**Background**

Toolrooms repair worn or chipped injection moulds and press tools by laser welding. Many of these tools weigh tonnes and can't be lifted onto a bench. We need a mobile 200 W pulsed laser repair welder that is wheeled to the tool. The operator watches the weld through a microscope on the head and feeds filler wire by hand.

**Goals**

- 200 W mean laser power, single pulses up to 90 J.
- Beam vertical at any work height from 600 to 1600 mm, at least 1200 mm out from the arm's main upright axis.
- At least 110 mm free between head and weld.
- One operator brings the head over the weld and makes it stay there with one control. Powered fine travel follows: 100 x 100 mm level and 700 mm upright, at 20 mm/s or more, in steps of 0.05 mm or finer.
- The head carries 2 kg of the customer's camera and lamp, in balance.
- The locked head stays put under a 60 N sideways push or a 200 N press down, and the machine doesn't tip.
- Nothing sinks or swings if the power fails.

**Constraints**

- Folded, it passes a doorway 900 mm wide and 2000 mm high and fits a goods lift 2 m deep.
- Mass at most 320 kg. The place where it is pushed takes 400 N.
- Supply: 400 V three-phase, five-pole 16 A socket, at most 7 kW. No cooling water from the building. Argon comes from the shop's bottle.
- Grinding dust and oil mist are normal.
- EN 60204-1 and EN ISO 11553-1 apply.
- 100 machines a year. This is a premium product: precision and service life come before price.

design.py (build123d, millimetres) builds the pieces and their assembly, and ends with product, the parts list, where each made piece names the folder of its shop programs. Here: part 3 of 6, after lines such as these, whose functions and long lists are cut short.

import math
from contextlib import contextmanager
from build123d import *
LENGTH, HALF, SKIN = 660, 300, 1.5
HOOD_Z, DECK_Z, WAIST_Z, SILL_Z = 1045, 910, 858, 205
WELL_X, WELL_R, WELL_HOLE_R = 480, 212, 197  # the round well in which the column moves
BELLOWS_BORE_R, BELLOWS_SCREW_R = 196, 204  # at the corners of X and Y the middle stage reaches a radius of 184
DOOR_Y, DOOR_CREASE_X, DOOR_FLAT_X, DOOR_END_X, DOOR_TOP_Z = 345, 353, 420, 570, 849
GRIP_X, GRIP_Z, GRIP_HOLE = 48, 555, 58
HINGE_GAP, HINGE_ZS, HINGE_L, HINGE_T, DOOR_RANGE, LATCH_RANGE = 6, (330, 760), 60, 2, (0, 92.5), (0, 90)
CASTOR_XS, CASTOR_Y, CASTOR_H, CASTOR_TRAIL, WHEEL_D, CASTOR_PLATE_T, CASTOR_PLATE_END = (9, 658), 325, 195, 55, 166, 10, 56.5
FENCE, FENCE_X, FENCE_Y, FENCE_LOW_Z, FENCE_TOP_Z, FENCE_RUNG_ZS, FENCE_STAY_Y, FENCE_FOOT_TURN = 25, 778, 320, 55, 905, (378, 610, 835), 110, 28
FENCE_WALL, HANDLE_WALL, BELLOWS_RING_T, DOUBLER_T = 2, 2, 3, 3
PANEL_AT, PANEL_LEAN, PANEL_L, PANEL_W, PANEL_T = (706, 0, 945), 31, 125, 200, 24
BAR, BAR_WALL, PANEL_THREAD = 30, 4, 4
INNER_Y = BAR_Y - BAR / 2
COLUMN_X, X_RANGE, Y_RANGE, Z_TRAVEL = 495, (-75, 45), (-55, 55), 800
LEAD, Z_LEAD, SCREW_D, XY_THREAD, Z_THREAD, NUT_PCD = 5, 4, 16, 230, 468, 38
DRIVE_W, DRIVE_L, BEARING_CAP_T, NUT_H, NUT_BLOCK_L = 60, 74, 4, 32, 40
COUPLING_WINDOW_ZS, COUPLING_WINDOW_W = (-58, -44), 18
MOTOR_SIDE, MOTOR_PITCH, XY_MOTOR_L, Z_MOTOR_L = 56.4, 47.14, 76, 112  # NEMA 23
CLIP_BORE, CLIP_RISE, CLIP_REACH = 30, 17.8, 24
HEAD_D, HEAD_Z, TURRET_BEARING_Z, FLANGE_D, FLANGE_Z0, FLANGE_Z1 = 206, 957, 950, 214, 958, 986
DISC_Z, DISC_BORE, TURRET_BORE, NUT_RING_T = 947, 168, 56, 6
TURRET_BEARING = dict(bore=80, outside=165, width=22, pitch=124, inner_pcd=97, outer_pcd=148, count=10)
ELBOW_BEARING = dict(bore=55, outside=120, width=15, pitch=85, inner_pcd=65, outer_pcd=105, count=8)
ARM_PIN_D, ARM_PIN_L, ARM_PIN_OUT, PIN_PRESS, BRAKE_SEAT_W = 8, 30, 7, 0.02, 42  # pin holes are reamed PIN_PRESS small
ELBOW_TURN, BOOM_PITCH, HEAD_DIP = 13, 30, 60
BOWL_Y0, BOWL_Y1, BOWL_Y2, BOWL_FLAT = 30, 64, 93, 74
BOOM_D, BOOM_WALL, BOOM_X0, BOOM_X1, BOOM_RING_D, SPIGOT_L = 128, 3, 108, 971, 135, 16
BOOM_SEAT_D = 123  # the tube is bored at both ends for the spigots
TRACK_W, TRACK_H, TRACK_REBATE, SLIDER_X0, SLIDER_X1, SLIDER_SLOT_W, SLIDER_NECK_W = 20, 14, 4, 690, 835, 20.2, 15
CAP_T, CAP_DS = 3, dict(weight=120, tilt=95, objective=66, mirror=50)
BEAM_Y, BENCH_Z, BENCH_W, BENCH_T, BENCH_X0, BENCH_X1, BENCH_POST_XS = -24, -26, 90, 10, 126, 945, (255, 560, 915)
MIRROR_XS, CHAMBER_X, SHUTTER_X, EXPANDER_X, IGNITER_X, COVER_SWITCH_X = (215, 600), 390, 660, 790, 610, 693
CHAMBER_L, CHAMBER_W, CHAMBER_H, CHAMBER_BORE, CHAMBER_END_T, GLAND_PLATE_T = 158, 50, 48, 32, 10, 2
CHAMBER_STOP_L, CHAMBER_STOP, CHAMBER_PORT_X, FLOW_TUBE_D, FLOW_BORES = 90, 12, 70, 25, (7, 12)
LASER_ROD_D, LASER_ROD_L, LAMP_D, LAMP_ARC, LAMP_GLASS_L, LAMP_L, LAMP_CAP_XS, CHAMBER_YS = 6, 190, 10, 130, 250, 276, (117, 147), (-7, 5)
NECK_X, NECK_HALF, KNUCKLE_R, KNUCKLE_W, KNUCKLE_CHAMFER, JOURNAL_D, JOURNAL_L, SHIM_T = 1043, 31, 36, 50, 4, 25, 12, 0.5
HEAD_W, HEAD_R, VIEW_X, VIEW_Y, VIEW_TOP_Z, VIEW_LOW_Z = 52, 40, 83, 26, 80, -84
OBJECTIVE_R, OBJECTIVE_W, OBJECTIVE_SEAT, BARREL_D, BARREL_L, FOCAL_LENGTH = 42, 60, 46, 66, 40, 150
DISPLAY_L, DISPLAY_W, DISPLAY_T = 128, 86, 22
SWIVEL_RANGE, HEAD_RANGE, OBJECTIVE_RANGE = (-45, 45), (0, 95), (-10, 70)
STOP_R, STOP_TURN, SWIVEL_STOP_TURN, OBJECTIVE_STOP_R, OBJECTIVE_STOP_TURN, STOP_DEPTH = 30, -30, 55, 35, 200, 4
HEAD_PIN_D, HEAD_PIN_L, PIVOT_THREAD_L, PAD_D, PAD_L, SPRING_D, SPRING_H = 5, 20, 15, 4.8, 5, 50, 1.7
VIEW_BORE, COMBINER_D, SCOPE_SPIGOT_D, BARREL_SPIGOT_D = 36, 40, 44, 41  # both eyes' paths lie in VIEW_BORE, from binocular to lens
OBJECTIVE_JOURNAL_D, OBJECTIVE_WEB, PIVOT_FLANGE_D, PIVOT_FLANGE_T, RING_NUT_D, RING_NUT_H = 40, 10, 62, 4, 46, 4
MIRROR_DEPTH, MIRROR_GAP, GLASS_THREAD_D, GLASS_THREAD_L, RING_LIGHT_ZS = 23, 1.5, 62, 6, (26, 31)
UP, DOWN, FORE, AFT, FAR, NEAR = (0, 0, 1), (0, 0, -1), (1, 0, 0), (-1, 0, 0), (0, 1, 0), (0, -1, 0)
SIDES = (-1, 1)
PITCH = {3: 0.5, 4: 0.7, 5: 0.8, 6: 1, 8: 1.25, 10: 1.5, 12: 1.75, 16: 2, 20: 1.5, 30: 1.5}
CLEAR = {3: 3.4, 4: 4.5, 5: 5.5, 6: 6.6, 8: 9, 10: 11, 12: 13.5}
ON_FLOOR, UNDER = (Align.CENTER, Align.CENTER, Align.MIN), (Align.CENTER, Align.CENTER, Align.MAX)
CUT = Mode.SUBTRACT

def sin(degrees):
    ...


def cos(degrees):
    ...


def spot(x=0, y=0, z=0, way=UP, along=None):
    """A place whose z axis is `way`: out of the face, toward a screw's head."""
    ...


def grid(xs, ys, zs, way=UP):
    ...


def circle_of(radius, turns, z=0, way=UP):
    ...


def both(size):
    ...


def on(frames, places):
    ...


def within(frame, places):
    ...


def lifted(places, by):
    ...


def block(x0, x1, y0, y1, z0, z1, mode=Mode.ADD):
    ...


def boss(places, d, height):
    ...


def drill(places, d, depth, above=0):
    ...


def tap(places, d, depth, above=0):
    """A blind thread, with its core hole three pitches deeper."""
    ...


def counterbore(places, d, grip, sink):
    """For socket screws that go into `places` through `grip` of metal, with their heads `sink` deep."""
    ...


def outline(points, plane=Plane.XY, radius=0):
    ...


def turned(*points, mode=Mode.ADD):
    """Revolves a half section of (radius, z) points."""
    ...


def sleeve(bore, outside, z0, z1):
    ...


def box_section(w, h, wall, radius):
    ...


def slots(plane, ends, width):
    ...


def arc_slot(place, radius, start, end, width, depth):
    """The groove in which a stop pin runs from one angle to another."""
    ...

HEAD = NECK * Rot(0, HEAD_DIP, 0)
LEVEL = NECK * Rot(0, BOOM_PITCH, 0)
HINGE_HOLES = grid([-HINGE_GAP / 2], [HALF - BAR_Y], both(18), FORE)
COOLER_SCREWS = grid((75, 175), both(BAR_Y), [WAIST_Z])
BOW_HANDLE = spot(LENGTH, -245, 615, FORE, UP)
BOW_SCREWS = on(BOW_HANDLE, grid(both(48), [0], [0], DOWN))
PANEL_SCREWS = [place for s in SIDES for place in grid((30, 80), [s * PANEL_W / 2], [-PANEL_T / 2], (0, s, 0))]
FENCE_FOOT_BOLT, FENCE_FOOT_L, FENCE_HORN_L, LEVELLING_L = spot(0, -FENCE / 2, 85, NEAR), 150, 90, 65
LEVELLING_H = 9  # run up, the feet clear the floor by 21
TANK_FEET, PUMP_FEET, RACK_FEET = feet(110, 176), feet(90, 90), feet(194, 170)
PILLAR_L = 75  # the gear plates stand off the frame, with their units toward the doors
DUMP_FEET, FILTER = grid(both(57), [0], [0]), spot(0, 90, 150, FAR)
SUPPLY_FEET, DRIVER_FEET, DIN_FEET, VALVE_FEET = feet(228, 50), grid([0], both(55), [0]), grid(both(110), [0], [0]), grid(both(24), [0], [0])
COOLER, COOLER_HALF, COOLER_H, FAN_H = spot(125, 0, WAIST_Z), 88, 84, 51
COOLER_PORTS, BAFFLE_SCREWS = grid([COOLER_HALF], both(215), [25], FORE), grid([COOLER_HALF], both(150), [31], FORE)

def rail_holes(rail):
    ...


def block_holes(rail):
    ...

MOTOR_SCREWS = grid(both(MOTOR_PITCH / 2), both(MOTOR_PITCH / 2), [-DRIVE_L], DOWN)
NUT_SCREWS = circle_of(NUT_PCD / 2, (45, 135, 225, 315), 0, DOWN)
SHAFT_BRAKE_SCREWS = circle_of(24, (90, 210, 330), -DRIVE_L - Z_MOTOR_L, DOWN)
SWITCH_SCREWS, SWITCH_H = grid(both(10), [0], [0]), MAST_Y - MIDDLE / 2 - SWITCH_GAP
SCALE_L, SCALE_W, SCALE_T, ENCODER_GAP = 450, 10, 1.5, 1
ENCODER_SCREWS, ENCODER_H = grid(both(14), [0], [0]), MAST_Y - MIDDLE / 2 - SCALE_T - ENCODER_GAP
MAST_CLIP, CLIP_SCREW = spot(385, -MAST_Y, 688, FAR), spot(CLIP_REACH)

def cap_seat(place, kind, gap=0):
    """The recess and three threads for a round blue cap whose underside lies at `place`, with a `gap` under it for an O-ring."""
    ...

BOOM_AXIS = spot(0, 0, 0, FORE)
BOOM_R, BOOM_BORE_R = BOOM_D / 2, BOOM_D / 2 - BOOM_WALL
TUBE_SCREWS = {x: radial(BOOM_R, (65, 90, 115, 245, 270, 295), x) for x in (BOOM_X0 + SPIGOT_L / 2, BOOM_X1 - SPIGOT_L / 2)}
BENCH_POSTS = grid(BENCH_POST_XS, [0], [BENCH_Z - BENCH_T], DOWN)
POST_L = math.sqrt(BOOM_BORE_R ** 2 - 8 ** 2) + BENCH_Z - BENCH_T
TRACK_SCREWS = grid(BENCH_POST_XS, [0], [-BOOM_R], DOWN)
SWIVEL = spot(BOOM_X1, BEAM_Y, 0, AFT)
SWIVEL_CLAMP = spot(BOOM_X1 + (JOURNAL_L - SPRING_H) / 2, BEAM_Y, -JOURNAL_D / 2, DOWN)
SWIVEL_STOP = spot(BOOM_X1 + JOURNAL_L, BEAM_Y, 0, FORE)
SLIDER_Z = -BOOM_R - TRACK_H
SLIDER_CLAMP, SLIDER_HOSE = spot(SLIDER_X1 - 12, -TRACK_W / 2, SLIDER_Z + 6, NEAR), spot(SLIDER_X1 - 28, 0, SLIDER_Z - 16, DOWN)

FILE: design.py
def make_boom_end():
    r, spigot, low, top = BOOM_RING_D / 2, BOOM_SEAT_D / 2 - 0.03, BOOM_X1 - SPIGOT_L, BOOM_X1 + JOURNAL_L
    with BuildPart() as end:
        turned((54, low), (spigot - 1, low), (spigot, low + 1), (spigot, BOOM_X1), (r - 1, BOOM_X1), (r, BOOM_X1 + 1), (r, top - 2), (r - 2, top), (0, top), (0, BOOM_X1), (54, BOOM_X1))
        drill(within(BOOM_AXIS, [SWIVEL]), JOURNAL_D, JOURNAL_L)
        drill(TUBE_SCREWS[BOOM_X1 - SPIGOT_L / 2], 5, 12)
        drill(within(BOOM_AXIS, [SWIVEL_STOP]), SPRING_D + 0.6, SPRING_H)
        arc_slot(BOOM_AXIS.inverse() * SWIVEL_STOP, STOP_R, *(SWIVEL_STOP_TURN + turn for turn in SWIVEL_RANGE), HEAD_PIN_D + 0.2, STOP_DEPTH)
        drill(within(BOOM_AXIS, [SWIVEL_CLAMP]), 6, 3, 25)
        drill(within(BOOM_AXIS, lifted([SWIVEL_CLAMP], 22)), CLEAR[6], 0, 40)
    return end.part


def make_tool_track():
    with BuildPart() as track:
        block(BOOM_X0 + 24, BOOM_X1 - 20, *both(TRACK_W / 2), SLIDER_Z, -BOOM_R)
        for s in SIDES:
            block(BOOM_X0, BOOM_X1, s * (TRACK_W / 2 - 3), s * TRACK_W / 2, -BOOM_R - TRACK_REBATE, -BOOM_R, CUT)
        counterbore(TRACK_SCREWS, 6, 7, TRACK_H - 7)
    return track.part


def make_tool_slider():
    with BuildPart() as slider:
        block(SLIDER_X0, SLIDER_X1, -17, 17, SLIDER_Z - 16, -BOOM_R - 1)
        block(SLIDER_X0, SLIDER_X1, *both(SLIDER_SLOT_W / 2), SLIDER_Z, -BOOM_R - TRACK_REBATE, CUT)
        block(SLIDER_X0, SLIDER_X1, *both(SLIDER_NECK_W / 2), SLIDER_Z, -BOOM_R, CUT)
        drill([SLIDER_CLAMP], 6, 0, 10)
        drill([SLIDER_HOSE], 10, 16)
    return slider.part


# ---------------------------------------------------------------- resonator
BENCH_UNITS = {name: spot(x, BEAM_Y, BENCH_Z) for name, x in zip(("rear", "output", "shutter", "expander"), (*MIRROR_XS, SHUTTER_X, EXPANDER_X))}
BENCH_UNITS["igniter"] = spot(IGNITER_X, 22, BENCH_Z)
COVER_SWITCHES = [spot(COVER_SWITCH_X, s * 36, BENCH_Z, UP, (0, s, 0)) for s in SIDES]
BENCH_FEET = grid([0], both(12), [0], DOWN)
CHAMBER = spot(CHAMBER_X, BEAM_Y - CHAMBER_YS[0], 0)
CHAMBER_SCREWS = grid(both(25), [CHAMBER_W / 2], [BENCH_Z + CHAMBER_STOP / 2], NEAR)  # with these out, the chamber comes through the near window for a new lamp
CHAMBER_STOP_FEET = grid(both(CHAMBER_STOP_L / 2 - 7), [(CHAMBER_W + CHAMBER_STOP) / 2], [BENCH_Z], DOWN)
BENCH_CLIP, BENCH_EARTH = spot(BENCH_X0 + 11, 0, BENCH_Z, UP, NEAR), spot(300, 36, BENCH_Z)
CHAMBER_ENDS = [spot(s * CHAMBER_L / 2, 0, 0, (s, 0, 0), FAR) for s in SIDES]
CHAMBER_END_SCREWS = grid(both(19), both(16), [0])
ROD_GLAND, LAMP_GLAND = grid(CHAMBER_YS, [0], [CHAMBER_END_T])
CHAMBER_AXIS = spot(way=FORE)
CHAMBER_PORTS = grid(both(CHAMBER_PORT_X), [CHAMBER_W / 2], [0], FAR)


def make_optical_bench():
    with BuildPart() as bench:
        block(BENCH_X0, BENCH_X1, *both(BENCH_W / 2), BENCH_Z - BENCH_T, BENCH_Z)
        drill(lifted(on([*BENCH_UNITS.values(), *COVER_SWITCHES], BENCH_FEET) + on(CHAMBER, CHAMBER_STOP_FEET), BENCH_T), CLEAR[4], BENCH_T)
        drill(BENCH_POSTS + [BENCH_CLIP * CLIP_SCREW], 6, BENCH_T)
        drill([BENCH_EARTH], 5, BENCH_T)
    return bench.part


def make_bench_post():
    with BuildPart() as post:
        turned((0, -9), (2.4, -9), (3, -8.4), (3, -2), (2.3, -2), (2.3, 0), (8, 0), (8, POST_L), (0, POST_L))
        tap([spot(z=POST_L)], 6, 13)
    return post.part


def make_pump_chamber():
    with BuildPart() as chamber:
        block(*both(CHAMBER_L / 2), *both(CHAMBER_W / 2), BENCH_Z, BENCH_Z + CHAMBER_H)
        drill(CHAMBER_ENDS[:1], CHAMBER_BORE, CHAMBER_L)
        drill(CHAMBER_ENDS, CHAMBER_BORE + 4.8, 1.6)  # seats of the O-rings
        tap(on(CHAMBER_ENDS, CHAMBER_END_SCREWS), 4, 10)
        drill(lifted(CHAMBER_SCREWS, CHAMBER_W), CLEAR[4], CHAMBER_W)
        drill(CHAMBER_PORTS, 10, CHAMBER_W / 2)
    return chamber.part


def make_chamber_stop():
    with BuildPart() as stop:
        block(*both(CHAMBER_STOP_L / 2), CHAMBER_W / 2, CHAMBER_W / 2 + CHAMBER_STOP, BENCH_Z, BENCH_Z + CHAMBER_STOP)
        drill(CHAMBER_SCREWS + CHAMBER_STOP_FEET, 4, CHAMBER_STOP)
    return stop.part


def make_chamber_end():
    with BuildPart() as end:
        Box(CHAMBER_W, 42, CHAMBER_END_T, align=ON_FLOOR)
        for gland, d in ((ROD_GLAND, LASER_ROD_D), (LAMP_GLAND, LAMP_D)):
            drill([gland], d + 0.2, CHAMBER_END_T)
            drill([gland], d + 2.4, 1.8)  # seat of the O-ring
        drill(lifted(CHAMBER_END_SCREWS, CHAMBER_END_T), CLEAR[4], CHAMBER_END_T)
    return end.part


def make_gland_plate():
    with BuildPart() as plate:
        Box(CHAMBER_W, 42, GLAND_PLATE_T, align=ON_FLOOR)
        for gland, d in ((ROD_GLAND, LASER_ROD_D), (LAMP_GLAND, LAMP_D)):
            drill(lifted([gland], GLAND_PLATE_T - CHAMBER_END_T), d + 0.4, GLAND_PLATE_T)
        drill(lifted(CHAMBER_END_SCREWS, GLAND_PLATE_T), CLEAR[4], GLAND_PLATE_T)
    return plate.part


# ---------------------------------------------------------------- head: each joint turns on a hollow pivot round the beam
NECK_BACK = BOOM_X1 + JOURNAL_L + SHIM_T - NECK_X
PIVOT = spot(0, -JOURNAL_L, 0, NEAR)
PIVOT_CLAMP = spot(0, -(JOURNAL_L + SPRING_H) / 2, JOURNAL_D / 2)
NEAR_CAP, OBJECTIVE_CAP = (spot(0, CAP_T - width, 0, NEAR) for width in (KNUCKLE_W, OBJECTIVE_W))
FAR_CAPS = [spot(0, HEAD_W - CAP_T, 0, FAR), spot(VIEW_X, HEAD_W - CAP_T, VIEW_LOW_Z, FAR, DOWN)]
HEAD_PIVOTS = [spot(0, SHIM_T, 0, NEAR), spot(VIEW_X, SHIM_T, VIEW_LOW_Z, NEAR)]
NECK_PIN = spot(NECK_BACK, BEAM_Y + STOP_R * cos(SWIVEL_STOP_TURN), STOP_R * sin(SWIVEL_STOP_TURN), AFT)
HEAD_PINS = on(HEAD_PIVOTS[0], circle_of(STOP_R, [STOP_TURN])) + on(HEAD_PIVOTS[1], circle_of(OBJECTIVE_STOP_R, [OBJECTIVE_STOP_TURN]))
FLANGE_SCREWS = circle_of(PIVOT_FLANGE_D / 2 - 4.5, (45, 135, 225, 315), -PIVOT_FLANGE_T)
OBJECTIVE_CLAMP = HEAD_PIVOTS[1] * circle_of(38.5, [45], SHIM_T, DOWN)[0]  # its knob stands free on the far side
HEAD_FRONT_X = VIEW_X + HEAD_R
GAS_PORT, GAS_INLET = spot(HEAD_FRONT_X - 10, SHIM_T, 30, NEAR), spot(HEAD_FRONT_X - 10, HEAD_W, 30, FAR)
SHUTTER_LEAD, COMBINER_SCREW = spot(VIEW_X, HEAD_W, 28, FAR), spot(VIEW_X, VIEW_Y + COMBINER_D / 2 - 1, -12, FAR)
VIEW_CLAMP = spot(VIEW_X - SCOPE_SPIGOT_D / 2 + 2, VIEW_Y, VIEW_TOP_Z - 6, AFT)
DISPLAY_SCREWS = grid([HEAD_FRONT_X], [VIEW_Y + 18], (VIEW_TOP_Z - 10, VIEW_TOP_Z - 34), FORE)
BARREL = spot(0, CAP_T + MIRROR_DEPTH - OBJECTIVE_W, -OBJECTIVE_SEAT, DOWN)
BARREL_SCREW, LIGHT_LEAD = spot(BARREL_SPIGOT_D / 2 - 0.7, 0, -5, FORE), spot(0, -BARREL_D / 2, sum(RING_LIGHT_ZS) / 2, NEAR)
DISPLAY = HEAD.inverse() * LEVEL * Pos(215, -38, -34) * Rot(0, 0, -50) * Rot(100, 0, 0) * Pos(-17, 6, 0) * Rot(0, 0, 18)
DISPLAY_BOSSES = grid(both(26), (-38, 40), [0])
DISPLAY_LEAD = spot(0, 40, -DISPLAY_T, DOWN)


def make_hollow_pivot():
    r, end, tip = JOURNAL_D / 2 - 0.02, -JOURNAL_L - SHIM_T, -JOURNAL_L - SHIM_T - PIVOT_THREAD_L
    with BuildPart() as pivot:
        turned((7.5, 3.5), (15.5, 3.5), (16, 3), (16, SHIM_T), (r, SHIM_T), (r, end), (8.9, end), (8.9, end - 2.5), (10, end - 2.5), (10, tip + 1), (9, tip), (7.5, tip))
        drill(circle_of(12, 2, 3.5), 3.2, 2.2)  # for a pin spanner
    return pivot.part


def make_objective_pivot():
    r, bore, web = OBJECTIVE_JOURNAL_D / 2, VIEW_BORE / 2, SHIM_T + OBJECTIVE_WEB
    tip, rim = web + SHIM_T + RING_NUT_H + 0.5, PIVOT_FLANGE_D / 2 - 0.03
    with BuildPart() as pivot:
        turned((bore, -PIVOT_FLANGE_T), (rim - 0.5, -PIVOT_FLANGE_T), (rim, 0.5 - PIVOT_FLANGE_T), (rim, 0), (r - 0.02, 0), (r - 0.02, web - 1.5), (r - 0.7, web - 1.5), (r - 0.7, web),
               (r, web), (r, tip - 0.6), (r - 0.6, tip), (bore, tip))
        with Locations(*lifted(FLANGE_SCREWS, PIVOT_FLANGE_T)):
            CounterSinkHole(CLEAR[3] / 2, 3.4, counter_sink_angle=90)
    return pivot.part


def make_clamp_pad():
    """A set screw presses it on a pivot with 4200 N, which holds 16 N m."""
    with BuildPart() as pad:
        Cylinder(PAD_D / 2, PAD_L, align=ON_FLOOR)
    return pad.part


def make_neck():
    with BuildPart() as neck:
        with BuildSketch(Plane.XZ):
            Circle(KNUCKLE_R)
            add(outline([(0, -KNUCKLE_R), (0, KNUCKLE_R), (NECK_BACK, NECK_HALF), (NECK_BACK, -NECK_HALF)]))
        extrude(amount=KNUCKLE_W)
        chamfer(neck.edges().group_by(Axis.Y)[0], KNUCKLE_CHAMFER)
        drill([NEAR_CAP], 33, KNUCKLE_W - CAP_T - JOURNAL_L)
        drill([PIVOT], JOURNAL_D, JOURNAL_L)
        drill([spot(way=FAR)], SPRING_D + 0.6, SPRING_H)
        drill([PIVOT_CLAMP], 6, 3, KNUCKLE_R)
        arc_slot(spot(0, -STOP_DEPTH, 0, NEAR), STOP_R, *(STOP_TURN - HEAD_DIP + turn for turn in HEAD_RANGE), HEAD_PIN_D + 0.2, STOP_DEPTH)
        cap_seat(NEAR_CAP, "mirror", MIRROR_GAP)
        drill([NECK_PIN], HEAD_PIN_D - PIN_PRESS, HEAD_PIN_L - STOP_DEPTH)
        drill([spot(NECK_BACK, BEAM_Y, 0, AFT)], 15, -NECK_BACK)
        tap([spot(NECK_BACK, BEAM_Y, 0, AFT)], 20, PIVOT_THREAD_L + 3)
    return neck.part


def make_head_body():
    back, (tilt_pivot, objective_pivot) = VIEW_X - HEAD_R, HEAD_PIVOTS
    with BuildPart() as body:
        with BuildSketch(Plane.XZ.offset(-HEAD_W)) as side:
            Circle(KNUCKLE_R)
            with Locations((VIEW_X, VIEW_LOW_Z)):
                Circle(HEAD_R)
            add(outline([(0, KNUCKLE_R), (0, -KNUCKLE_R), (back, -KNUCKLE_R), (back, VIEW_LOW_Z), (HEAD_FRONT_X, VIEW_LOW_Z), (HEAD_FRONT_X, VIEW_TOP_Z), (back, VIEW_TOP_Z), (back, KNUCKLE_R)]))
            fillet([v for v in side.vertices() if abs(abs(v.Y) - KNUCKLE_R) < 0.01 and v.X > 1], 20)
        extrude(amount=HEAD_W - SHIM_T)
        drill([tilt_pivot], 20 - PITCH[20], HEAD_W)
        drill([tilt_pivot], 20, PIVOT_THREAD_L + 3)
        drill([objective_pivot], VIEW_BORE + 2, HEAD_W)
        drill([objective_pivot], PIVOT_FLANGE_D, PIVOT_FLANGE_T)
        tap(on(objective_pivot, FLANGE_SCREWS), 3, 7)
        for cap, kind in zip(FAR_CAPS, ("mirror", "objective")):
            cap_seat(cap, kind, MIRROR_GAP)
        top = spot(VIEW_X, VIEW_Y, VIEW_TOP_Z)
        drill([top], SCOPE_SPIGOT_D, 12)
        drill([top], COMBINER_D, VIEW_TOP_Z + COMBINER_D / 2)  # beam combiner and viewing shutter
        drill([top], VIEW_BORE, VIEW_TOP_Z - VIEW_LOW_Z)
        drill([spot(HEAD_FRONT_X, VIEW_Y, 0, FORE)], 16 - PITCH[16], HEAD_FRONT_X)
        drill([spot(HEAD_FRONT_X, VIEW_Y, 0, FORE)], 16, 14)
        drill([GAS_PORT], 10 - PITCH[10], HEAD_W)
        drill([GAS_PORT, GAS_INLET], 10, 13)
        drill([VIEW_CLAMP], 5, 0, HEAD_R)
        drill([COMBINER_SCREW], 4, 0, 10)
        drill([OBJECTIVE_CLAMP], 6, 0, 20)
        drill(lifted([OBJECTIVE_CLAMP], 20), CLEAR[6], 0, HEAD_W)
        drill([SHUTTER_LEAD], 4.5, HEAD_W - VIEW_Y)
        drill(HEAD_PINS, HEAD_PIN_D - PIN_PRESS, HEAD_PIN_L - STOP_DEPTH)
        tap(DISPLAY_SCREWS, 4, 10)
    return body.part


def make_objective_elbow():
    with BuildPart() as elbow:
        with BuildSketch(Plane.XZ):
            Circle(OBJECTIVE_R)
            add(outline([(-OBJECTIVE_R * cos(20), -OBJECTIVE_R * sin(20)), (OBJECTIVE_R * cos(20), -OBJECTIVE_R * sin(20)), (28, -OBJECTIVE_SEAT), (-28, -OBJECTIVE_SEAT)]))
        extrude(amount=OBJECTIVE_W)
        chamfer(elbow.edges().group_by(Axis.Y)[0], KNUCKLE_CHAMFER)
        drill([OBJECTIVE_CAP], RING_NUT_D + 1, OBJECTIVE_W - CAP_T - OBJECTIVE_WEB)
        drill([spot(way=FAR)], OBJECTIVE_JOURNAL_D, OBJECTIVE_WEB)
        arc_slot(spot(0, -STOP_DEPTH, 0, NEAR), OBJECTIVE_STOP_R, *(OBJECTIVE_STOP_TURN - turn for turn in OBJECTIVE_RANGE[::-1]), HEAD_PIN_D + 0.2, STOP_DEPTH)
        cap_seat(OBJECTIVE_CAP, "objective", MIRROR_GAP)
        drill([BARREL], VIEW_BORE, OBJECTIVE_SEAT)
        drill([BARREL], BARREL_SPIGOT_D, 10.5)
        drill([BARREL * BARREL_SCREW], 4, 0, 15)
    return elbow.part


def make_lens_barrel():
    r, spigot, bore, thread, mouth = BARREL_D / 2, BARREL_SPIGOT_D / 2 - 0.02, VIEW_BORE / 2, GLASS_THREAD_D / 2, BARREL_L - 3
    root, neck = BARREL_SCREW.position.X, mouth - GLASS_THREAD_L
    grips = [point for z in (12, 22) for point in ((r, z), (r - 2, z), (r - 2, z + 4), (r, z + 4))]
    with BuildPart() as barrel:
        turned((bore, -10), (spigot - 0.5, -10), (spigot, -9.5), (spigot, -7.2), (root, -7.2), (root, -2.8), (spigot, -2.8), (spigot, 0), (r - 5, 0), (r, 5), *grips, (r, neck),
               (thread - 0.6, neck), (thread - 0.6, neck + 1.5), (thread, neck + 1.5), (thread, mouth - 0.5), (thread - 0.5, mouth), (28.1, mouth),
               (28.1, RING_LIGHT_ZS[0]), (20.1, RING_LIGHT_ZS[0]), (20.1, 16), (bore, 16))
        drill([LIGHT_LEAD], 3.2, r - 26)
    return barrel.part


def display_outline(plane, inset):
    w, l = DISPLAY_W / 2 - inset, DISPLAY_L / 2 - inset
    with BuildSketch(plane) as sketch:
        Rectangle(2 * w, 2 * l)
        fillet(sketch.vertices(), 32 - inset)
    return sketch.sketch


def make_display_housing():
    pad = DISPLAY.inverse() * spot(HEAD_FRONT_X, VIEW_Y, VIEW_TOP_Z - 22, FORE)
    screws = within(DISPLAY, DISPLAY_SCREWS)
    with BuildPart() as housing:
        extrude(display_outline(Plane.XY, 0), -DISPLAY_T)
        fillet(housing.edges().group_by(Axis.Z)[0], 5)
        with BuildSketch(Plane(pad)):
            RectangleRounded(50, 42, 5)
        extrude(amount=6)
        with BuildSketch(Plane(pad * Pos(-7, 0, 5))):  # the neck that flows from the pad into the rim
            RectangleRounded(32, 38, 6)
        with BuildSketch(Plane((-8, 46, -DISPLAY_T / 2), x_dir=(0, 0, -1), z_dir=(1, 0, 0))):
            RectangleRounded(DISPLAY_T - 2, 30, 6)
        loft()
        extrude(display_outline(Plane.XY.offset(3 - DISPLAY_T), 3), 2 * DISPLAY_T, mode=CUT)
        boss(lifted(DISPLAY_BOSSES, 2 - DISPLAY_T), 9, DISPLAY_T - 7)
        drill(lifted(DISPLAY_BOSSES, -5), 2.2, 10)
        drill(lifted(screws, 6), CLEAR[4], 6)
        drill(lifted(screws, 6), 8.2, 0, 25)
        drill([DISPLAY_LEAD], 12, 4)
    return housing.part


# ---------------------------------------------------------------- standard parts
def hexagon(across, z0, z1, mode=Mode.ADD):
    with BuildSketch(Plane.XY.offset(z0)) as sketch:
        RegularPolygon(across / 2, 6, major_radius=False)
    extrude(sketch.sketch, z1 - z0, mode=mode)


def make_screw(kind, d, length):
    r, tip = d / 2, 0.12 * d
    head = {3: 5.5, 4: 7, 5: 8.5, 6: 10, 8: 13, 10: 16, 12: 18}.get(d, 2 * d) / 2
    shank = [(0, -length), (r - tip, -length), (r, tip - length)]
    crown = {"Cap": [(r, 0), (head, 0), (head, 0.9 * d), (head - 0.08 * d, d), (0, d)],
             "Button": [(r, 0), (0.95 * d, 0), (0.95 * d, 0.1 * d), (0.75 * d, 0.38 * d), (0.4 * d, 0.55 * d), (0, 0.55 * d)],
             "Sunk": [(r, -0.62 * d), (1.12 * d, 0), (0, 0)],
             "Set": [(r, 0), (0, 0)],
             "Tapping": [(r, 0), (0.95 * d, 0), (0.9 * d, 0.6 * d), (0, 0.7 * d)]}[kind]
    with BuildPart() as screw:
        turned(*shank, *crown)
        hexagon((0.8 if kind == "Cap" else 0.5) * d, crown[-1][1] - 0.4 * d, crown[-1][1], CUT)
    return screw.part


def make_nut(d, across, height):
    with BuildPart() as nut:
        hexagon(across, 0, height)
        drill([spot(z=height)], d, height)
    return nut.part


def make_ring(bore, outside, z0, z1):
    with BuildPart() as ring:
        sleeve(bore, outside, z0, z1)
    return ring.part


def make_plate_pillar():
    with BuildPart() as pillar:
        hexagon(10, 0, PILLAR_L)
        boss([spot(way=DOWN)], PANEL_THREAD, 8)
        drill([spot(z=PILLAR_L)], PANEL_THREAD, 10)
    return pillar.part

def make_ring_nut():
    with BuildPart() as nut:
        sleeve(OBJECTIVE_JOURNAL_D, RING_NUT_D, 0, RING_NUT_H)
        for s in SIDES:
            block(s * (RING_NUT_D / 2 - 1.5), s * RING_NUT_D, -2, 2, 1.5, RING_NUT_H, CUT)  # for a pin spanner
    return nut.part


def make_window_plug():
    with BuildPart() as plug:
        extrude(slots(Plane.XZ.offset(-DRIVE_W / 2), [[(0, z) for z in COUPLING_WINDOW_ZS]], COUPLING_WINDOW_W + 0.2), 6)
    return plug.part


def make_cable_bush(hole, wall):
    r, seat = hole / 2, 1.025 * hole / 2
    with BuildPart() as bush:
        turned((r - 2, -wall - 2), (r - 0.5, -wall - 2), (seat + 0.6, -wall - 0.5), (seat, -wall - 0.5), (seat, 0), (r + 2, 0), (r + 2, 1.5), (r - 2, 1.5))
    return bush.part


def make_collar_seal():
    with BuildPart() as plug:
        boss([spot(z=BOWL_FLAT + 1)], 59, 14)  # its free size
        drill([spot(0, CLIP_Z, BOWL_FLAT + 15)], CLIP_BORE + 2, 14)
    return plug.part


def make_round(*points):
    with BuildPart() as part:
        turned(*points)
    return part.part


def make_dowel(d, length):
    """An m6 pin, pressed into a hole that is reamed small."""
    r = (d + 0.01) / 2
    return make_round((0, 0), (0.42 * d, 0), (r, 0.1 * d), (r, length - 0.1 * d), (0.42 * d, length), (0, length))


def make_o_ring(bore, cord):
    with BuildPart() as ring:
        Torus((bore + cord) / 2, cord / 2)
    return ring.part


def rail_section(rail, play):
    w, n, h = rail["width"] / 2 + play, rail["waist"] / 2 + play, rail["height"]
    side = [(w, -play), (w, h * 0.45), (n, h * 0.58), (n, h * 0.68), (w, h * 0.8), (w, h + play)]
    return outline(side + [(-y, z) for y, z in side[::-1]], Plane.YZ)


def make_profile_rail(rail):
    with BuildPart() as bar:
        extrude(rail_section(rail, 0), rail["length"] / 2, both=True)
        with Locations(*lifted(rail_holes(rail), rail["height"])):
            CounterBoreHole(rail["hole"] / 2, rail["head"] / 2, rail["sink"])
    return bar.part


def make_carriage(rail):
    with BuildPart() as carriage:
        block(*both(rail["steel"] / 2), *both(rail["wide"] / 2), rail["gap"], rail["top"])
        block(*both(rail["long"] / 2), *both(rail["wide"] / 2 - 0.5), rail["gap"], rail["top"] - 1.5)
        extrude(rail_section(rail, 0.05), rail["long"], both=True, mode=CUT)
        drill(block_holes(rail), rail["thread"], rail["deep"])
    return carriage.part


def make_ball_screw(thread):
    with BuildPart() as spindle:
        turned((0, -51), (4.5, -51), (5, -50.5), (5, -36), (6, -36), (6, 0), (SCREW_D / 2, 0), (SCREW_D / 2, thread - 1), (SCREW_D / 2 - 1, thread), (0, thread))
        block(-5, 5, 4.5, 5, -51, -38, CUT)
    return spindle.part


def make_ball_nut(body):
    with BuildPart() as nut:
        turned((SCREW_D / 2, -10), (24, -10), (24, 0), (13.98, 0), (13.98, body), (SCREW_D / 2, body))
        for s in SIDES:
            block(-24, 24, s * 20, s * 24, -10, 0, CUT)
        drill(NUT_SCREWS + circle_of(NUT_PCD / 2, 2, 0, DOWN), CLEAR[5], 0, 10)
    return nut.part


def make_stepper(length):
    half, back = MOTOR_SIDE / 2, -DRIVE_L - length
    with BuildPart() as motor:
        block(-half, half, -half, half, back, -DRIVE_L)
        chamfer(motor.edges().filter_by(Axis.Z), 3)
        drill(lifted(MOTOR_SCREWS, 5), 10, 0, length)
        for place in MOTOR_SCREWS:
            x, y = place.position.X, place.position.Y
            block(x, 2 * x, y * 0.79, 2 * y, back, -DRIVE_L - 5, CUT)
            block(x * 0.79, 2 * x, y, 2 * y, back, -DRIVE_L - 5, CUT)
        drill(MOTOR_SCREWS, 5, 0, 5)
        boss([spot(z=-DRIVE_L)], 38.1, 1.6)
        drill([spot(z=2 - DRIVE_L)], 8.1, length + 2)
        drill([spot(z=-DRIVE_L - 12)], 36.1, length - 26)
        block(-7, 7, half - 1, half + 6, back + 3, back + 13)  # socket for the motor's plug
        if length == Z_MOTOR_L:
            drill(SHAFT_BRAKE_SCREWS, 3, 7)
    return motor.part


def make_stepper_rotor(length):
    back, tip = -DRIVE_L - length, 21 - DRIVE_L
    tail = back - 14 * (length == Z_MOTOR_L)
    with BuildPart() as rotor:
        turned((0, tail), (4, tail), (4, back + 14.1), (18, back + 14.1), (18, -DRIVE_L - 12.1), (4, -DRIVE_L - 12.1), (4, tip), (0, tip))
        block(-4, 4, 3.5, 5, tip - 15, tip, CUT)
        if tail < back:
            block(-4, 4, 3.5, 5, tail, back, CUT)
    return rotor.part


COUPLING_SCREWS = [spot(0, 11.5, -61, FAR), spot(0, 12.5, -43, FAR)]  # these set screws only keep the hubs in place


def make_coupling():
    with BuildPart() as coupling:
        turned((4, -67), (12.5, -67), (12.5, -56), (11.5, -56), (11.5, -48), (12.5, -48), (12.5, -37), (5, -37), (5, -51.5), (4, -51.5))
        block(-3, 3, 3.52, 5, -67, -53)  # the D-bores carry the torque on the shafts' flats
        block(-3, 3, 4.52, 6, -51, -38.5)
        drill(COUPLING_SCREWS, 4, 9, 2)
    return coupling.part


def make_oil_banjo(neck, reach):
    """A banjo for two 4 mm hoses; with a `reach` it carries the bleed valve too."""
    with BuildPart() as banjo:
        turned((0, -4), (2.5, -4), (2.5, 0), (4, 0), (4, neck), (4.5, neck), (4.5, neck + 13), (0, neck + 13))
        hexagon(8, neck + 13, neck + 17)
        block(-12, 12 + reach, -4, 4, neck + 2, neck + 11)
        if reach:
            boss([spot(reach + 6, 0, neck + 2)], 18, 13)
            boss([spot(z=neck + 17)], 4, 8)
    return banjo.part


def make_shaft_brake():
    top = -DRIVE_L - Z_MOTOR_L
    with BuildPart() as brake:
        turned((8, top - 25), (27, top - 25), (28, top - 24), (28, top), (20.2, top), (20.2, top - 7), (8, top - 7))
        drill(SHAFT_BRAKE_SCREWS, CLEAR[3], 0, 25)
    return brake.part


def make_shaft_brake_disc():
    top = -DRIVE_L - Z_MOTOR_L
    with BuildPart() as disc:
        turned((3.99, top - 13), (7.5, top - 13), (7.5, top - 6.9), (20, top - 6.9), (20, top - 0.1), (3.99, top - 0.1))
        block(-4, 4, 3.5, 5, top - 13, top - 0.1)  # keyed by the shaft's flat
    return disc.part


def make_roller_ring(size, outer):
    p, b = size["pitch"] / 2, size["width"]
    edge, gap = (size["outside"] / 2, 0.02) if outer else (size["bore"] / 2, -0.02)
    lip = p + 15 * gap
    with BuildPart() as ring:
        turned((edge, 0), (lip, 0), (lip, 0.25 * b), (p + gap, 0.25 * b), (p + gap + 0.25 * b, b / 2), (p + gap, 0.75 * b), (lip, 0.75 * b), (lip, b), (edge, b))
        first = 18 if size is TURRET_BEARING and outer else 0
        turns = [first + 360 * k / size["count"] for k in range(size["count"])]
        holes = circle_of(size["outer_pcd" if outer else "inner_pcd"] / 2, turns, *((b, DOWN) if size is ELBOW_BEARING and not outer else (0, UP)))
        counterbore(holes, 5, b - 5.4, 5.4)
    return ring.part


def make_ball_ring(bore, outside, width, outer):
    p, e = (bore + outside) / 4, (outside - bore) / 12
    edge, gap = (outside / 2, 0.02) if outer else (bore / 2, -0.02)
    lip = p + (e if outer else -e) * 0.6
    return make_round((edge, 0), (lip, 0), (lip, 0.3 * width), (p + gap, 0.3 * width), (p + gap + e, width / 2), (p + gap, 0.7 * width), (lip, 0.7 * width), (lip, width), (edge, width))


def make_switch():
    with BuildPart() as switch:
        block(-15, 15, -8, 8, 0, 10)
        boss([spot(z=10)], 11, SWITCH_H - 10)
        drill(lifted(SWITCH_SCREWS, 10), CLEAR[4], 10)
    return switch.part


def make_encoder_head():
    with BuildPart() as head:
        block(-19, 19, -8, 8, 0, 10)
        block(-9, 9, -8, 8, 10, ENCODER_H)
        drill(lifted(ENCODER_SCREWS, 10), CLEAR[4], 10)
    return head.part


def make_lead_clip():
    with BuildPart() as clip:
        block(-5, 5, -4, 4, 0, 8)
        drill([spot(0, -4, 5, NEAR)], 3.6, 8)
    return clip.part


def make_lift_scale():
    with BuildPart() as scale:
        Box(SCALE_L, SCALE_W, SCALE_T, align=ON_FLOOR)
    return scale.part


def make_hose_clip():
    with BuildPart() as clip:
        with BuildSketch(Plane.XZ):
            with Locations((0, CLIP_RISE)):
                Circle(CLIP_RISE)
            add(outline([(0, 0), (CLIP_REACH + 7, 0), (CLIP_REACH + 7, 2), (0, 2)]))
            with Locations((0, CLIP_RISE)):
                Circle(CLIP_BORE / 2, mode=CUT)
        extrude(amount=7.5, both=True)
        drill(lifted([CLIP_SCREW], 2), 6.4, 2)
    return clip.part


def make_earth_lug():
    with BuildPart() as lug:
        sleeve(5.3, 10, 0, 0.8)
        block(4, 10, -2, 2, 0, 0.8)
        block(9, 19, -2.5, 2.5, 0, 5)
    return lug.part


def make_earth_stud():
    with BuildPart() as stud:
        turned((0, 0), (6, 0), (6, 1.5), (5, 1.5), (5, 4), (2.5, 4), (2.5, 12), (0, 12))
        hexagon(8, 4, 9)
    return stud.part


RIVET_NUT_D = 8  # thread
RIVET_NUT_BODY = 10.9  # body diameter
RIVET_NUT_HEAD = 16  # head diameter
RIVET_NUT_HT = 1.5  # head thickness
RIVET_NUT_L = 20.5  # whole length before setting
RIVET_NUT_TL = 8  # threaded length, at the far end
RIVET_NUT_NECK = 9  # bore of the thin-walled neck


def make_rivet_nut_nut():
    with BuildPart() as nut:
        Cylinder(RIVET_NUT_HEAD / 2, RIVET_NUT_HT, align=(Align.CENTER, Align.CENTER, Align.MIN))
        Cylinder(RIVET_NUT_BODY / 2, RIVET_NUT_L - RIVET_NUT_HT, align=(Align.CENTER, Align.CENTER, Align.MAX))
        chamfer(nut.faces().sort_by(Axis.Z)[0].edges(), 0.4)
        with Locations((0, 0, (RIVET_NUT_HT - RIVET_NUT_L) / 2 - 0.3)):
            with PolarLocations(RIVET_NUT_BODY / 2, 24):  # straight knurl
                Box(0.3, 0.06 * RIVET_NUT_BODY, RIVET_NUT_L - RIVET_NUT_HT - 0.6, mode=Mode.SUBTRACT)
        Cylinder(RIVET_NUT_D / 2, 3 * RIVET_NUT_L, mode=Mode.SUBTRACT)
        with Locations((0, 0, RIVET_NUT_HT - RIVET_NUT_L + RIVET_NUT_TL)):  # the neck that folds
            Cylinder(RIVET_NUT_NECK / 2, RIVET_NUT_L, align=(Align.CENTER, Align.CENTER, Align.MIN), mode=Mode.SUBTRACT)
    return nut.part


def make_levelling_screw():
    top = LEVELLING_H + LEVELLING_L
    with BuildPart() as foot:
        turned((0, 0), (16, 0), (16, 5), (8, LEVELLING_H), (5, LEVELLING_H), (5, top), (0, top))
        hexagon(5, top - 5, top, CUT)
    return foot.part


def make_fence_plug():
    with BuildPart() as plug:
        extrude(outline([(-12, -12), (12, -12), (12, 12), (-12, 12)], radius=3), 3)
        extrude(box_section(FENCE - 2 * FENCE_WALL + 0.1, FENCE - 2 * FENCE_WALL + 0.1, 1.5, 1.6), -11)
    return plug.part


def make_band_clip():
    r = HEAD_D / 2 + 2
    with BuildPart() as clip:
        sleeve(2 * r - 0.2, 2 * r + 1.4, DISC_Z - 11, DISC_Z - 2)
        boss([spot(-11, r + 3.5, DISC_Z - 6.5, FORE)], 6, 22)  # its worm
    return clip.part


def make_rod_end():
    with BuildPart() as rod_end:
        turned((4, 0), (6, 0), (6, 1.5), (11, 1.5), (12, 3), (12, 9), (11, 10.5), (6, 10.5), (6, 12), (4, 12))
        boss([spot(9, 0, 6, FORE)], 11.5, 22)
        boss([spot(30, 0, 6, FORE)], 15, 6)
        drill([spot(36, 0, 6, FORE)], 8, 18)
    return rod_end.part


def make_knob(d, length, across, height):
    with BuildPart() as knob:
        turned((0, -length), (d / 2, -length), (d / 2, 0), (across / 2, 0), (across / 2, height - 1), (across / 2 - 1, height), (0, height))
        drill(circle_of(across * 0.56, 6 if across > 20 else 12, height), across * (0.3 if across > 20 else 0.17), height)
    return knob.part


def make_clamp_lever(d, length, reach):
    with BuildPart() as lever:
        turned((0, -length), (d / 2, -length), (d / 2, 0), (7, 0), (8, 20), (6, 23), (0, 23))
        extrude(outline([(0, 11), (reach, 25), (reach, 31), (0, 21)], Plane.XZ), 4, both=True)
    return lever.part


def make_flat_lever(d, length, reach):
    with BuildPart() as lever:
        turned((0, -length), (d / 2, -length), (d / 2, 0), (8, 0), (8, 9), (7, 10), (0, 10))
        extrude(outline([(0, 1), (reach, 3), (reach, 9), (0, 9)], Plane.XZ), 6, both=True)
    return lever.part


# ---------------------------------------------------------------- bought units
CASTOR_AXLE = spot(-CASTOR_TRAIL, 0, WHEEL_D / 2 - CASTOR_H, FAR)


def make_castor_head():
    with BuildPart() as head:
        turned((0, -26), (12, -26), (12, -20), (16, -20), (16, -15), (12, -15), (12, -12), (29, -12), (30, -11), (30, 0), (0, 0))
        drill([spot()], 12, 22)
    return head.part


def make_castor_pedal():
    with BuildPart() as pedal:
        sleeve(60, 68, -12, -8.5)
        block(31, 82, -12, 12, -12, -8.5)
        extrude(outline([(76, -28), (118, -28), (118, 28), (76, 28)], Plane.XY.offset(-18), 6), 6.5)
        for x in (88, 100, 112):
            block(x - 2, x + 2, -22, 22, -12, -8.5)
    return pedal.part


def make_castor_fork():
    low = WHEEL_D / 2 - CASTOR_H
    with BuildPart() as fork:
        turned((0, -28.5), (28, -28.5), (31, -12.1), (12.05, -12.1), (12.05, -14.95), (16.05, -14.95), (16.05, -20.05), (12.05, -20.05), (12.05, -26.1), (0, -26.1))
        for s in SIDES:
            extrude(outline([(20, -26), (16, -85), (-CASTOR_TRAIL, low - 14), (-CASTOR_TRAIL - 14, low), (-20, -26)], Plane.XZ.offset(-s * 21)), 2.5, both=True)
            with Locations(CASTOR_AXLE * Pos(0, 0, s * 22.5)):
                Cylinder(69, 8)  # thread guards
        boss([CASTOR_AXLE * Pos(0, 0, -20)], 12, 40)
    return fork.part


def make_castor_wheel():
    r = WHEEL_D / 2
    return make_round((6.03, -18.4), (r - 8, -18.4), (r - 2, -14), (r, -7), (r, 7), (r - 2, 14), (r - 8, 18.4), (6.03, 18.4))


def make_bellows():
    """Lies in ten folds, one inside the other, when the column is down; its hem, which the ring clamps on the deck, is drawn inside the deck's hole."""
    neck, folds = HEAD_D / 2 - 0.1, 10
    crests = [point for k in range(folds) for point in ((157 - 4.8 * k, 937 + k), (154.6 - 4.8 * k, 910))]
    top = [(160, DECK_Z), *crests, (109, 933), (neck + 2.1, 933), (neck + 2.1, DISC_Z), (neck, DISC_Z)]
    under = [(neck, 931), (108, 931), *[(r, z - 4.5) for r, z in crests[::-1]], (159.6, DECK_Z - 2)]
    with BuildPart() as bellows:
        with Locations((WELL_X - COLUMN_X, 0, DECK_Z)):
            Cylinder(WELL_HOLE_R - 0.1, 2, align=UNDER)
            Cone(BELLOWS_BORE_R - 1, BELLOWS_BORE_R - 9, 6, align=ON_FLOOR)  # the cloth rolls up inside the ring
        drill([spot(z=DECK_Z)], 319.6, 2)
        drill([spot(z=DECK_Z)], 326, 0, 6)
        turned(*top, *under, (161, DECK_Z - 2), (161, DECK_Z))
    return bellows.part


def make_cased_unit(length, width, height, holes, hole=4.5, fins=0, terminals=0):
    """A unit in a case, on a foot plate with screw holes; fins or vents on its top and terminals at one end."""
    reach = [max(size / 2, *(abs(tuple(place.position)[k]) + 7 for place in holes)) for k, size in enumerate((length, width))]
    with BuildPart() as unit:
        block(*both(reach[0]), *both(reach[1]), 0, 3)
        block(*both(length / 2), *both(width / 2), 0, height)
        drill(lifted(holes, 3), hole, 3)
        for k in range(fins):
            y = (k - (fins - 1) / 2) * width * 0.8 / fins
            block(-length * 0.4, length * 0.25, y - 2, y + 2, height - 4, height, CUT)
        if terminals:
            block(length / 2 - 14, length / 2, *both(width * 0.42), height - 10, height, CUT)
            boss([spot(length / 2 - 7, (k - (terminals - 1) / 2) * width * 0.75 / terminals, height - 10) for k in range(terminals)], 6, 4)
    return unit.part


def make_capacitor_bank():
    with BuildPart() as bank:
        add(make_cased_unit(172, 200, 12, RACK_FEET))
        boss(grid(both(46), (-54, 37), [12]), 90, 167)
        for x in both(42):
            block(x - 12, x + 12, -80, 98, 179, 183)  # bus bars, under their insulation
        block(-70, 70, 84, 100, 12, 179)  # the pulse transistor on its cooler
    return bank.part


def make_oil_unit():
    with BuildPart() as unit:
        add(make_cased_unit(172, 150, 10, RACK_FEET))
        block(-40, 40, -20, 20, 10, 92)  # valve block
        boss([spot(0, 20, 51, FAR)], 76, 72)  # motor
        boss([spot(0, -20, 51, NEAR)], 80, 80)  # tank
        boss([spot(40, 0, 70, FORE)], 30, 40)  # valve coil
        boss([spot(-40, 0, 70, AFT)], 24, 36)  # pressure switch
    return unit.part


def make_tank():
    with BuildPart() as tank:
        extrude(outline([(-70, -76), (70, -76), (70, 76), (-70, 76)], radius=26), 215)
        fillet(tank.edges().group_by(Axis.Z)[-1], 20)
        block(-64, 64, -95, 95, 0, 4)
        drill(lifted(TANK_FEET, 4), CLEAR[5], 4)
        boss([spot(z=215)], 104, 24)  # lid, with the sensors
        boss([spot(0, 50, 191, (0, 0.6, 0.8))], 44, 66)  # filler, filter head and drain cock face the left door
        boss([FILTER * Pos(0, 0, -40)], 74, 40)
        drill([FILTER], 20, 12)
        boss([spot(0, 70, 22, FAR)], 14, 40)
        boss([spot(z=239)], 20, 16)
        boss([spot(0, -76, 40, NEAR)], 16, 12)
    return tank.part


def make_pump():
    with BuildPart() as pump:
        add(make_cased_unit(70, 70, 12, PUMP_FEET, CLEAR[5]))
        boss([spot(z=12)], 90, 55)
        boss([spot(z=67)], 106, 150)
        boss([spot(0, 36, 40, FAR), spot(36, 0, 40, FORE)], 16, 18)
    return pump.part


FANS, FAN_SCREWS = on(COOLER, grid([0], (-152, 0, 152), [COOLER_H])), grid(both(81), [0], [0])
FAN_GUARD_R, FAN_GUARD_RINGS, FAN_GUARD_PITCH, FAN_GUARD_WIRE = 72, 9, 7.5, 1.6  # a finger passes the louvres, but not these rings


def make_cooler():
    with BuildPart() as cooler:
        block(*both(COOLER_HALF), -236, 236, 0, COOLER_H)
        block(-60, 60, -296, 296, 0, 2)
        with Locations(*[(0, y, 0) for y in range(-216, 217, 12)]):  # the finned core
            Box(148, 8, COOLER_H, align=ON_FLOOR, mode=CUT)
        drill(within(COOLER, lifted(COOLER_SCREWS, 2)), CLEAR[PANEL_THREAD], 2)
        drill(within(COOLER, on(FANS, FAN_SCREWS)) + BAFFLE_SCREWS, 4, 10)
        boss(COOLER_PORTS, 14, 16)
    return cooler.part


def make_fan():
    with BuildPart() as fan:
        with BuildSketch():
            Circle(86)
            Rectangle(172, 150, mode=Mode.INTERSECT)
        extrude(amount=FAN_H)
        drill([spot(z=FAN_H)], 146, FAN_H)
        boss([spot()], 62, FAN_H - 2)
        with Locations((0, 0, FAN_H / 2)), PolarLocations(51, 5):
            Box(46, 40, 2, rotation=(55, 0, 0))
        drill(lifted(FAN_SCREWS, FAN_H), CLEAR[4], FAN_H)
    return fan.part


def make_fan_guard():
    wire, eye = FAN_GUARD_WIRE, FAN_SCREWS[1].position.X
    with BuildPart() as guard:
        block(*both(eye), *both(wire / 2), 0, wire)
        block(*both(wire / 2), *both(FAN_GUARD_R + wire), 0, wire)
        boss(FAN_SCREWS, CLEAR[4] + 2 * wire, wire)
        drill(lifted(FAN_SCREWS, wire), CLEAR[4], wire)
        for k in range(FAN_GUARD_RINGS):
            d = 2 * (FAN_GUARD_R - k * FAN_GUARD_PITCH)
            sleeve(d - wire, d + wire, wire, 2 * wire)
    return guard.part


DIN_UNITS = {"Circuit breaker": (-70, 54), "Contactor": (-18, 45), "Control breaker": (16, 18), "Safety relay": (40, 23), "Terminal row": (78, 40)}


def make_din_rail():
    with BuildPart() as rail:  # top-hat rail 35 x 7.5, EN 60715
        side = [(13.5, 0), (13.5, 6.5), (17.5, 6.5), (17.5, 7.5), (12.5, 7.5), (12.5, 1)]
        extrude(outline(side + [(-y, z) for y, z in side[::-1]], Plane.YZ), 120, both=True)
        drill(lifted(DIN_FEET, 1), CLEAR[4], 1)
    return rail.part


def make_din_unit(width):
    with BuildPart() as unit:
        block(*both(width / 2), -42, 42, 4, 50)
        block(*both(width / 2), -22, 22, 50, 72)
        block(-width, width, -17.5, 17.5, 6.5, 7.5, CUT)
        block(-width, width, -17, 17, 0, 7.5, CUT)
        drill([spot(x, y, 50) for x in range(9 - width // 2, width // 2 - 4, 18) for y in both(32)], 7, 8)
    return unit.part


def make_panel_fitting(thread, flange, front, back):
    """A button, socket or gland for one round hole: `front` is its half section outside the panel."""
    return make_round((0, -back), (thread / 2, -back), (thread / 2, 0), (flange / 2, 0), *front)


def make_key_switch():
    with BuildPart() as switch:
        add(make_panel_fitting(19, 25, [(12.5, 4), (8, 8), (0, 8)], 30))
        block(-4, 4, -1, 1, 8, 20)
        boss([spot(0, -1.5, 30, FAR)], 26, 3)
    return switch.part


def make_main_switch():
    with BuildPart() as switch:
        add(make_panel_fitting(22, 48, [(24, 5), (14, 6), (14, 12), (0, 12)], 36))
        block(-20, 20, -5, 5, 12, 26)
    return switch.part


LATCH_DEPTH, LATCH_LUG_R = DOOR_Y - INNER_Y + 0.1, 8


def make_door_grip():
    r = GRIP_HOLE / 2
    with BuildPart() as grip:
        turned((5.05, 1 - LATCH_DEPTH), (11, 1 - LATCH_DEPTH), (11, -22), (r, -22), (r, 0), (35, 0), (34, 3), (25, 3), (23, -18), (5.05, -18))
        arc_slot(spot(z=5 - LATCH_DEPTH), LATCH_LUG_R, *(180 + turn for turn in LATCH_RANGE), 3.1, 4)
    return grip.part


def make_latch_bar():
    """A quarter turn of the bar in the grip takes its cam from behind the rear post."""
    with BuildPart() as bar:
        block(-6, 6, -21, 21, -17.95, 0)
        drill([spot()], 2.5, 10)  # for the key
        boss([spot(z=-LATCH_DEPTH)], 10, LATCH_DEPTH - 17)
        extrude(slots(Plane.XY.offset(-LATCH_DEPTH), [((0, 0), (-19, 0))], 18), -4)
        boss([spot(-LATCH_LUG_R, 0, -LATCH_DEPTH)], 3, 4.5)
    return bar.part


def make_hinge_leaf():
    x, end = -HINGE_GAP / 2, HINGE_L / 2
    with BuildPart() as leaf:
        block(x, x + HINGE_T, 3.6, 26, -end, end)
        for s in SIDES:
            block(x + 0.2, x + HINGE_T, 0, 4, s * end / 2, s * end)
            boss([spot(z=s * end / 2, way=(0, 0, s))], HINGE_GAP - 0.4, end / 2)
        Cylinder(1.5, HINGE_L)
        drill(lifted(HINGE_HOLES, HINGE_T), CLEAR[PANEL_THREAD], HINGE_T)
    return leaf.part


def make_hinge_flap():
    end = HINGE_L / 4 - 0.05
    with BuildPart() as flap:
        block(HINGE_GAP / 2, 30, SKIN, SKIN + HINGE_T, *both(HINGE_L / 2))
        block(0, HINGE_GAP / 2, SKIN, SKIN + HINGE_T, -end, end)
        Cylinder(HINGE_GAP / 2 - 0.2, 2 * end)
        Cylinder(1.53, HINGE_L, mode=CUT)
    return flap.part


def make_bow_handle():
    with BuildPart() as handle:
        with BuildLine():
            FilletPolyline((-48, 0, 0), (-48, 0, 34), (48, 0, 34), (48, 0, 0), radius=16)
        with BuildSketch():
            with Locations((-48, 0)):
                Circle(8)
        sweep()
        drill(within(BOW_HANDLE, BOW_SCREWS), 5, 12)
    return handle.part


def make_touch_panel():
    with BuildPart() as panel:
        extrude(outline([(0, -PANEL_W / 2), (PANEL_L, -PANEL_W / 2), (PANEL_L, PANEL_W / 2), (0, PANEL_W / 2)], radius=4), PANEL_T, dir=DOWN)
        block(14, PANEL_L - 14, -80, 80, -1.5, 0, CUT)
        drill(PANEL_SCREWS, 4, 9)
    return panel.part


def make_mirror_mount():
    with BuildPart() as mount:
        block(-6, 6, -18, 18, 0, 44)
        block(7.5, 15, -18, 18, 8, 44)
        boss([spot(-18, y, z, FORE) for y, z in ((-12, 38), (12, 14), (-12, 14))], 5, 27)
        boss([spot(-22, y, z, FORE) for y, z in ((-12, 38), (12, 14))], 10, 7)  # adjusters
        drill([spot(15, 0, -BENCH_Z, FORE)], 12, 24)
        drill([spot(15, 0, -BENCH_Z, FORE)], 20.1, 5)
        drill(BENCH_FEET, 4, 8)
    return mount.part


def make_bench_unit(length, width, height, barrel=0):
    with BuildPart() as unit:
        block(*both(length / 2), *both(width / 2), 0, height)
        if barrel:
            boss([spot(-barrel / 2, 0, -BENCH_Z, FORE)], 32, barrel)
            boss(grid(both(20), [-width / 2], (6, 15), NEAR), 7, 6)  # adjusters, which lay the beam on the head's swivel axis
        drill([spot(length + barrel, 0, -BENCH_Z, FORE)], 12 if height > 40 or barrel else 4, 2 * (length + barrel))
        drill(BENCH_FEET, 4, 8)
    return unit.part


def make_cover_switch():
    with BuildPart() as switch:
        block(-9, 9, -17, 17, 0, 18)
        boss([spot(9, 0, 12, FORE)], 11, 12)
        drill(BENCH_FEET, 4, 8)
    return switch.part


def make_reflector():
    with BuildPart() as reflector:
        sleeve(FLOW_TUBE_D + 0.1, CHAMBER_BORE - 0.08, *both(CHAMBER_L / 2 - 0.2))
        drill(within(CHAMBER_AXIS, CHAMBER_PORTS), 8, CHAMBER_W / 2)
    return reflector.part


def make_flow_tube():
    with BuildPart() as tube:
        Cylinder(FLOW_TUBE_D / 2, LAMP_ARC)
        for y, d in zip(CHAMBER_YS, FLOW_BORES):
            drill([spot(y, 0, LAMP_ARC / 2)], d, LAMP_ARC)
    return tube.part


def make_flashlamp():
    half = [(LAMP_D / 2, LAMP_GLASS_L / 2 - 2), (2.5, LAMP_GLASS_L / 2), (2.5, LAMP_L / 2), (0, LAMP_L / 2)]
    return make_round(*[(r, -z) for r, z in half[::-1]], *half)


def make_lamp_cap():
    skirt, tip = LAMP_CAP_XS
    return make_round((LAMP_D / 2, skirt), (7, skirt), (7, tip), (0, tip), (0, LAMP_L / 2), (2.49, LAMP_L / 2), (2.49, LAMP_GLASS_L / 2 + 1), (LAMP_D / 2, LAMP_GLASS_L / 2 + 1))


def make_rod_mirror(d):
    with BuildPart() as mirror_rod:
        Cylinder(d / 2, MIRROR_DEPTH + d / 2 + 1, align=UNDER)
        split(bisect_by=Plane((0, 0, -MIRROR_DEPTH), z_dir=(-1, 0, 1)))
    return mirror_rod.part


def make_beam_combiner():
    r = COMBINER_D / 2
    with BuildPart() as combiner:
        boss([spot(z=-VIEW_TOP_Z - r)], COMBINER_D - 0.1, COMBINER_D)
        block(-r, r, r - 1, r, -VIEW_TOP_Z - r, -VIEW_TOP_Z, CUT)  # a set screw on this flat turns its mirror to the beam
    return combiner.part


def make_pivot_spring():
    low, rise = -JOURNAL_L, SPRING_H - 1.25
    return make_round((12.7, low), (SPRING_D / 2, low + rise), (SPRING_D / 2, low + SPRING_H), (12.7, low + 1.25))


def make_protective_glass():
    r, thread, seat = BARREL_D / 2, GLASS_THREAD_D / 2, BARREL_L - 3
    return make_round((0, seat), (thread, seat), (thread, seat - GLASS_THREAD_L + 0.5), (r, seat - GLASS_THREAD_L + 0.5), (r, BARREL_L - 1), (r - 1, BARREL_L), (27, BARREL_L),
                      (27, BARREL_L - 1), (0, BARREL_L - 1))
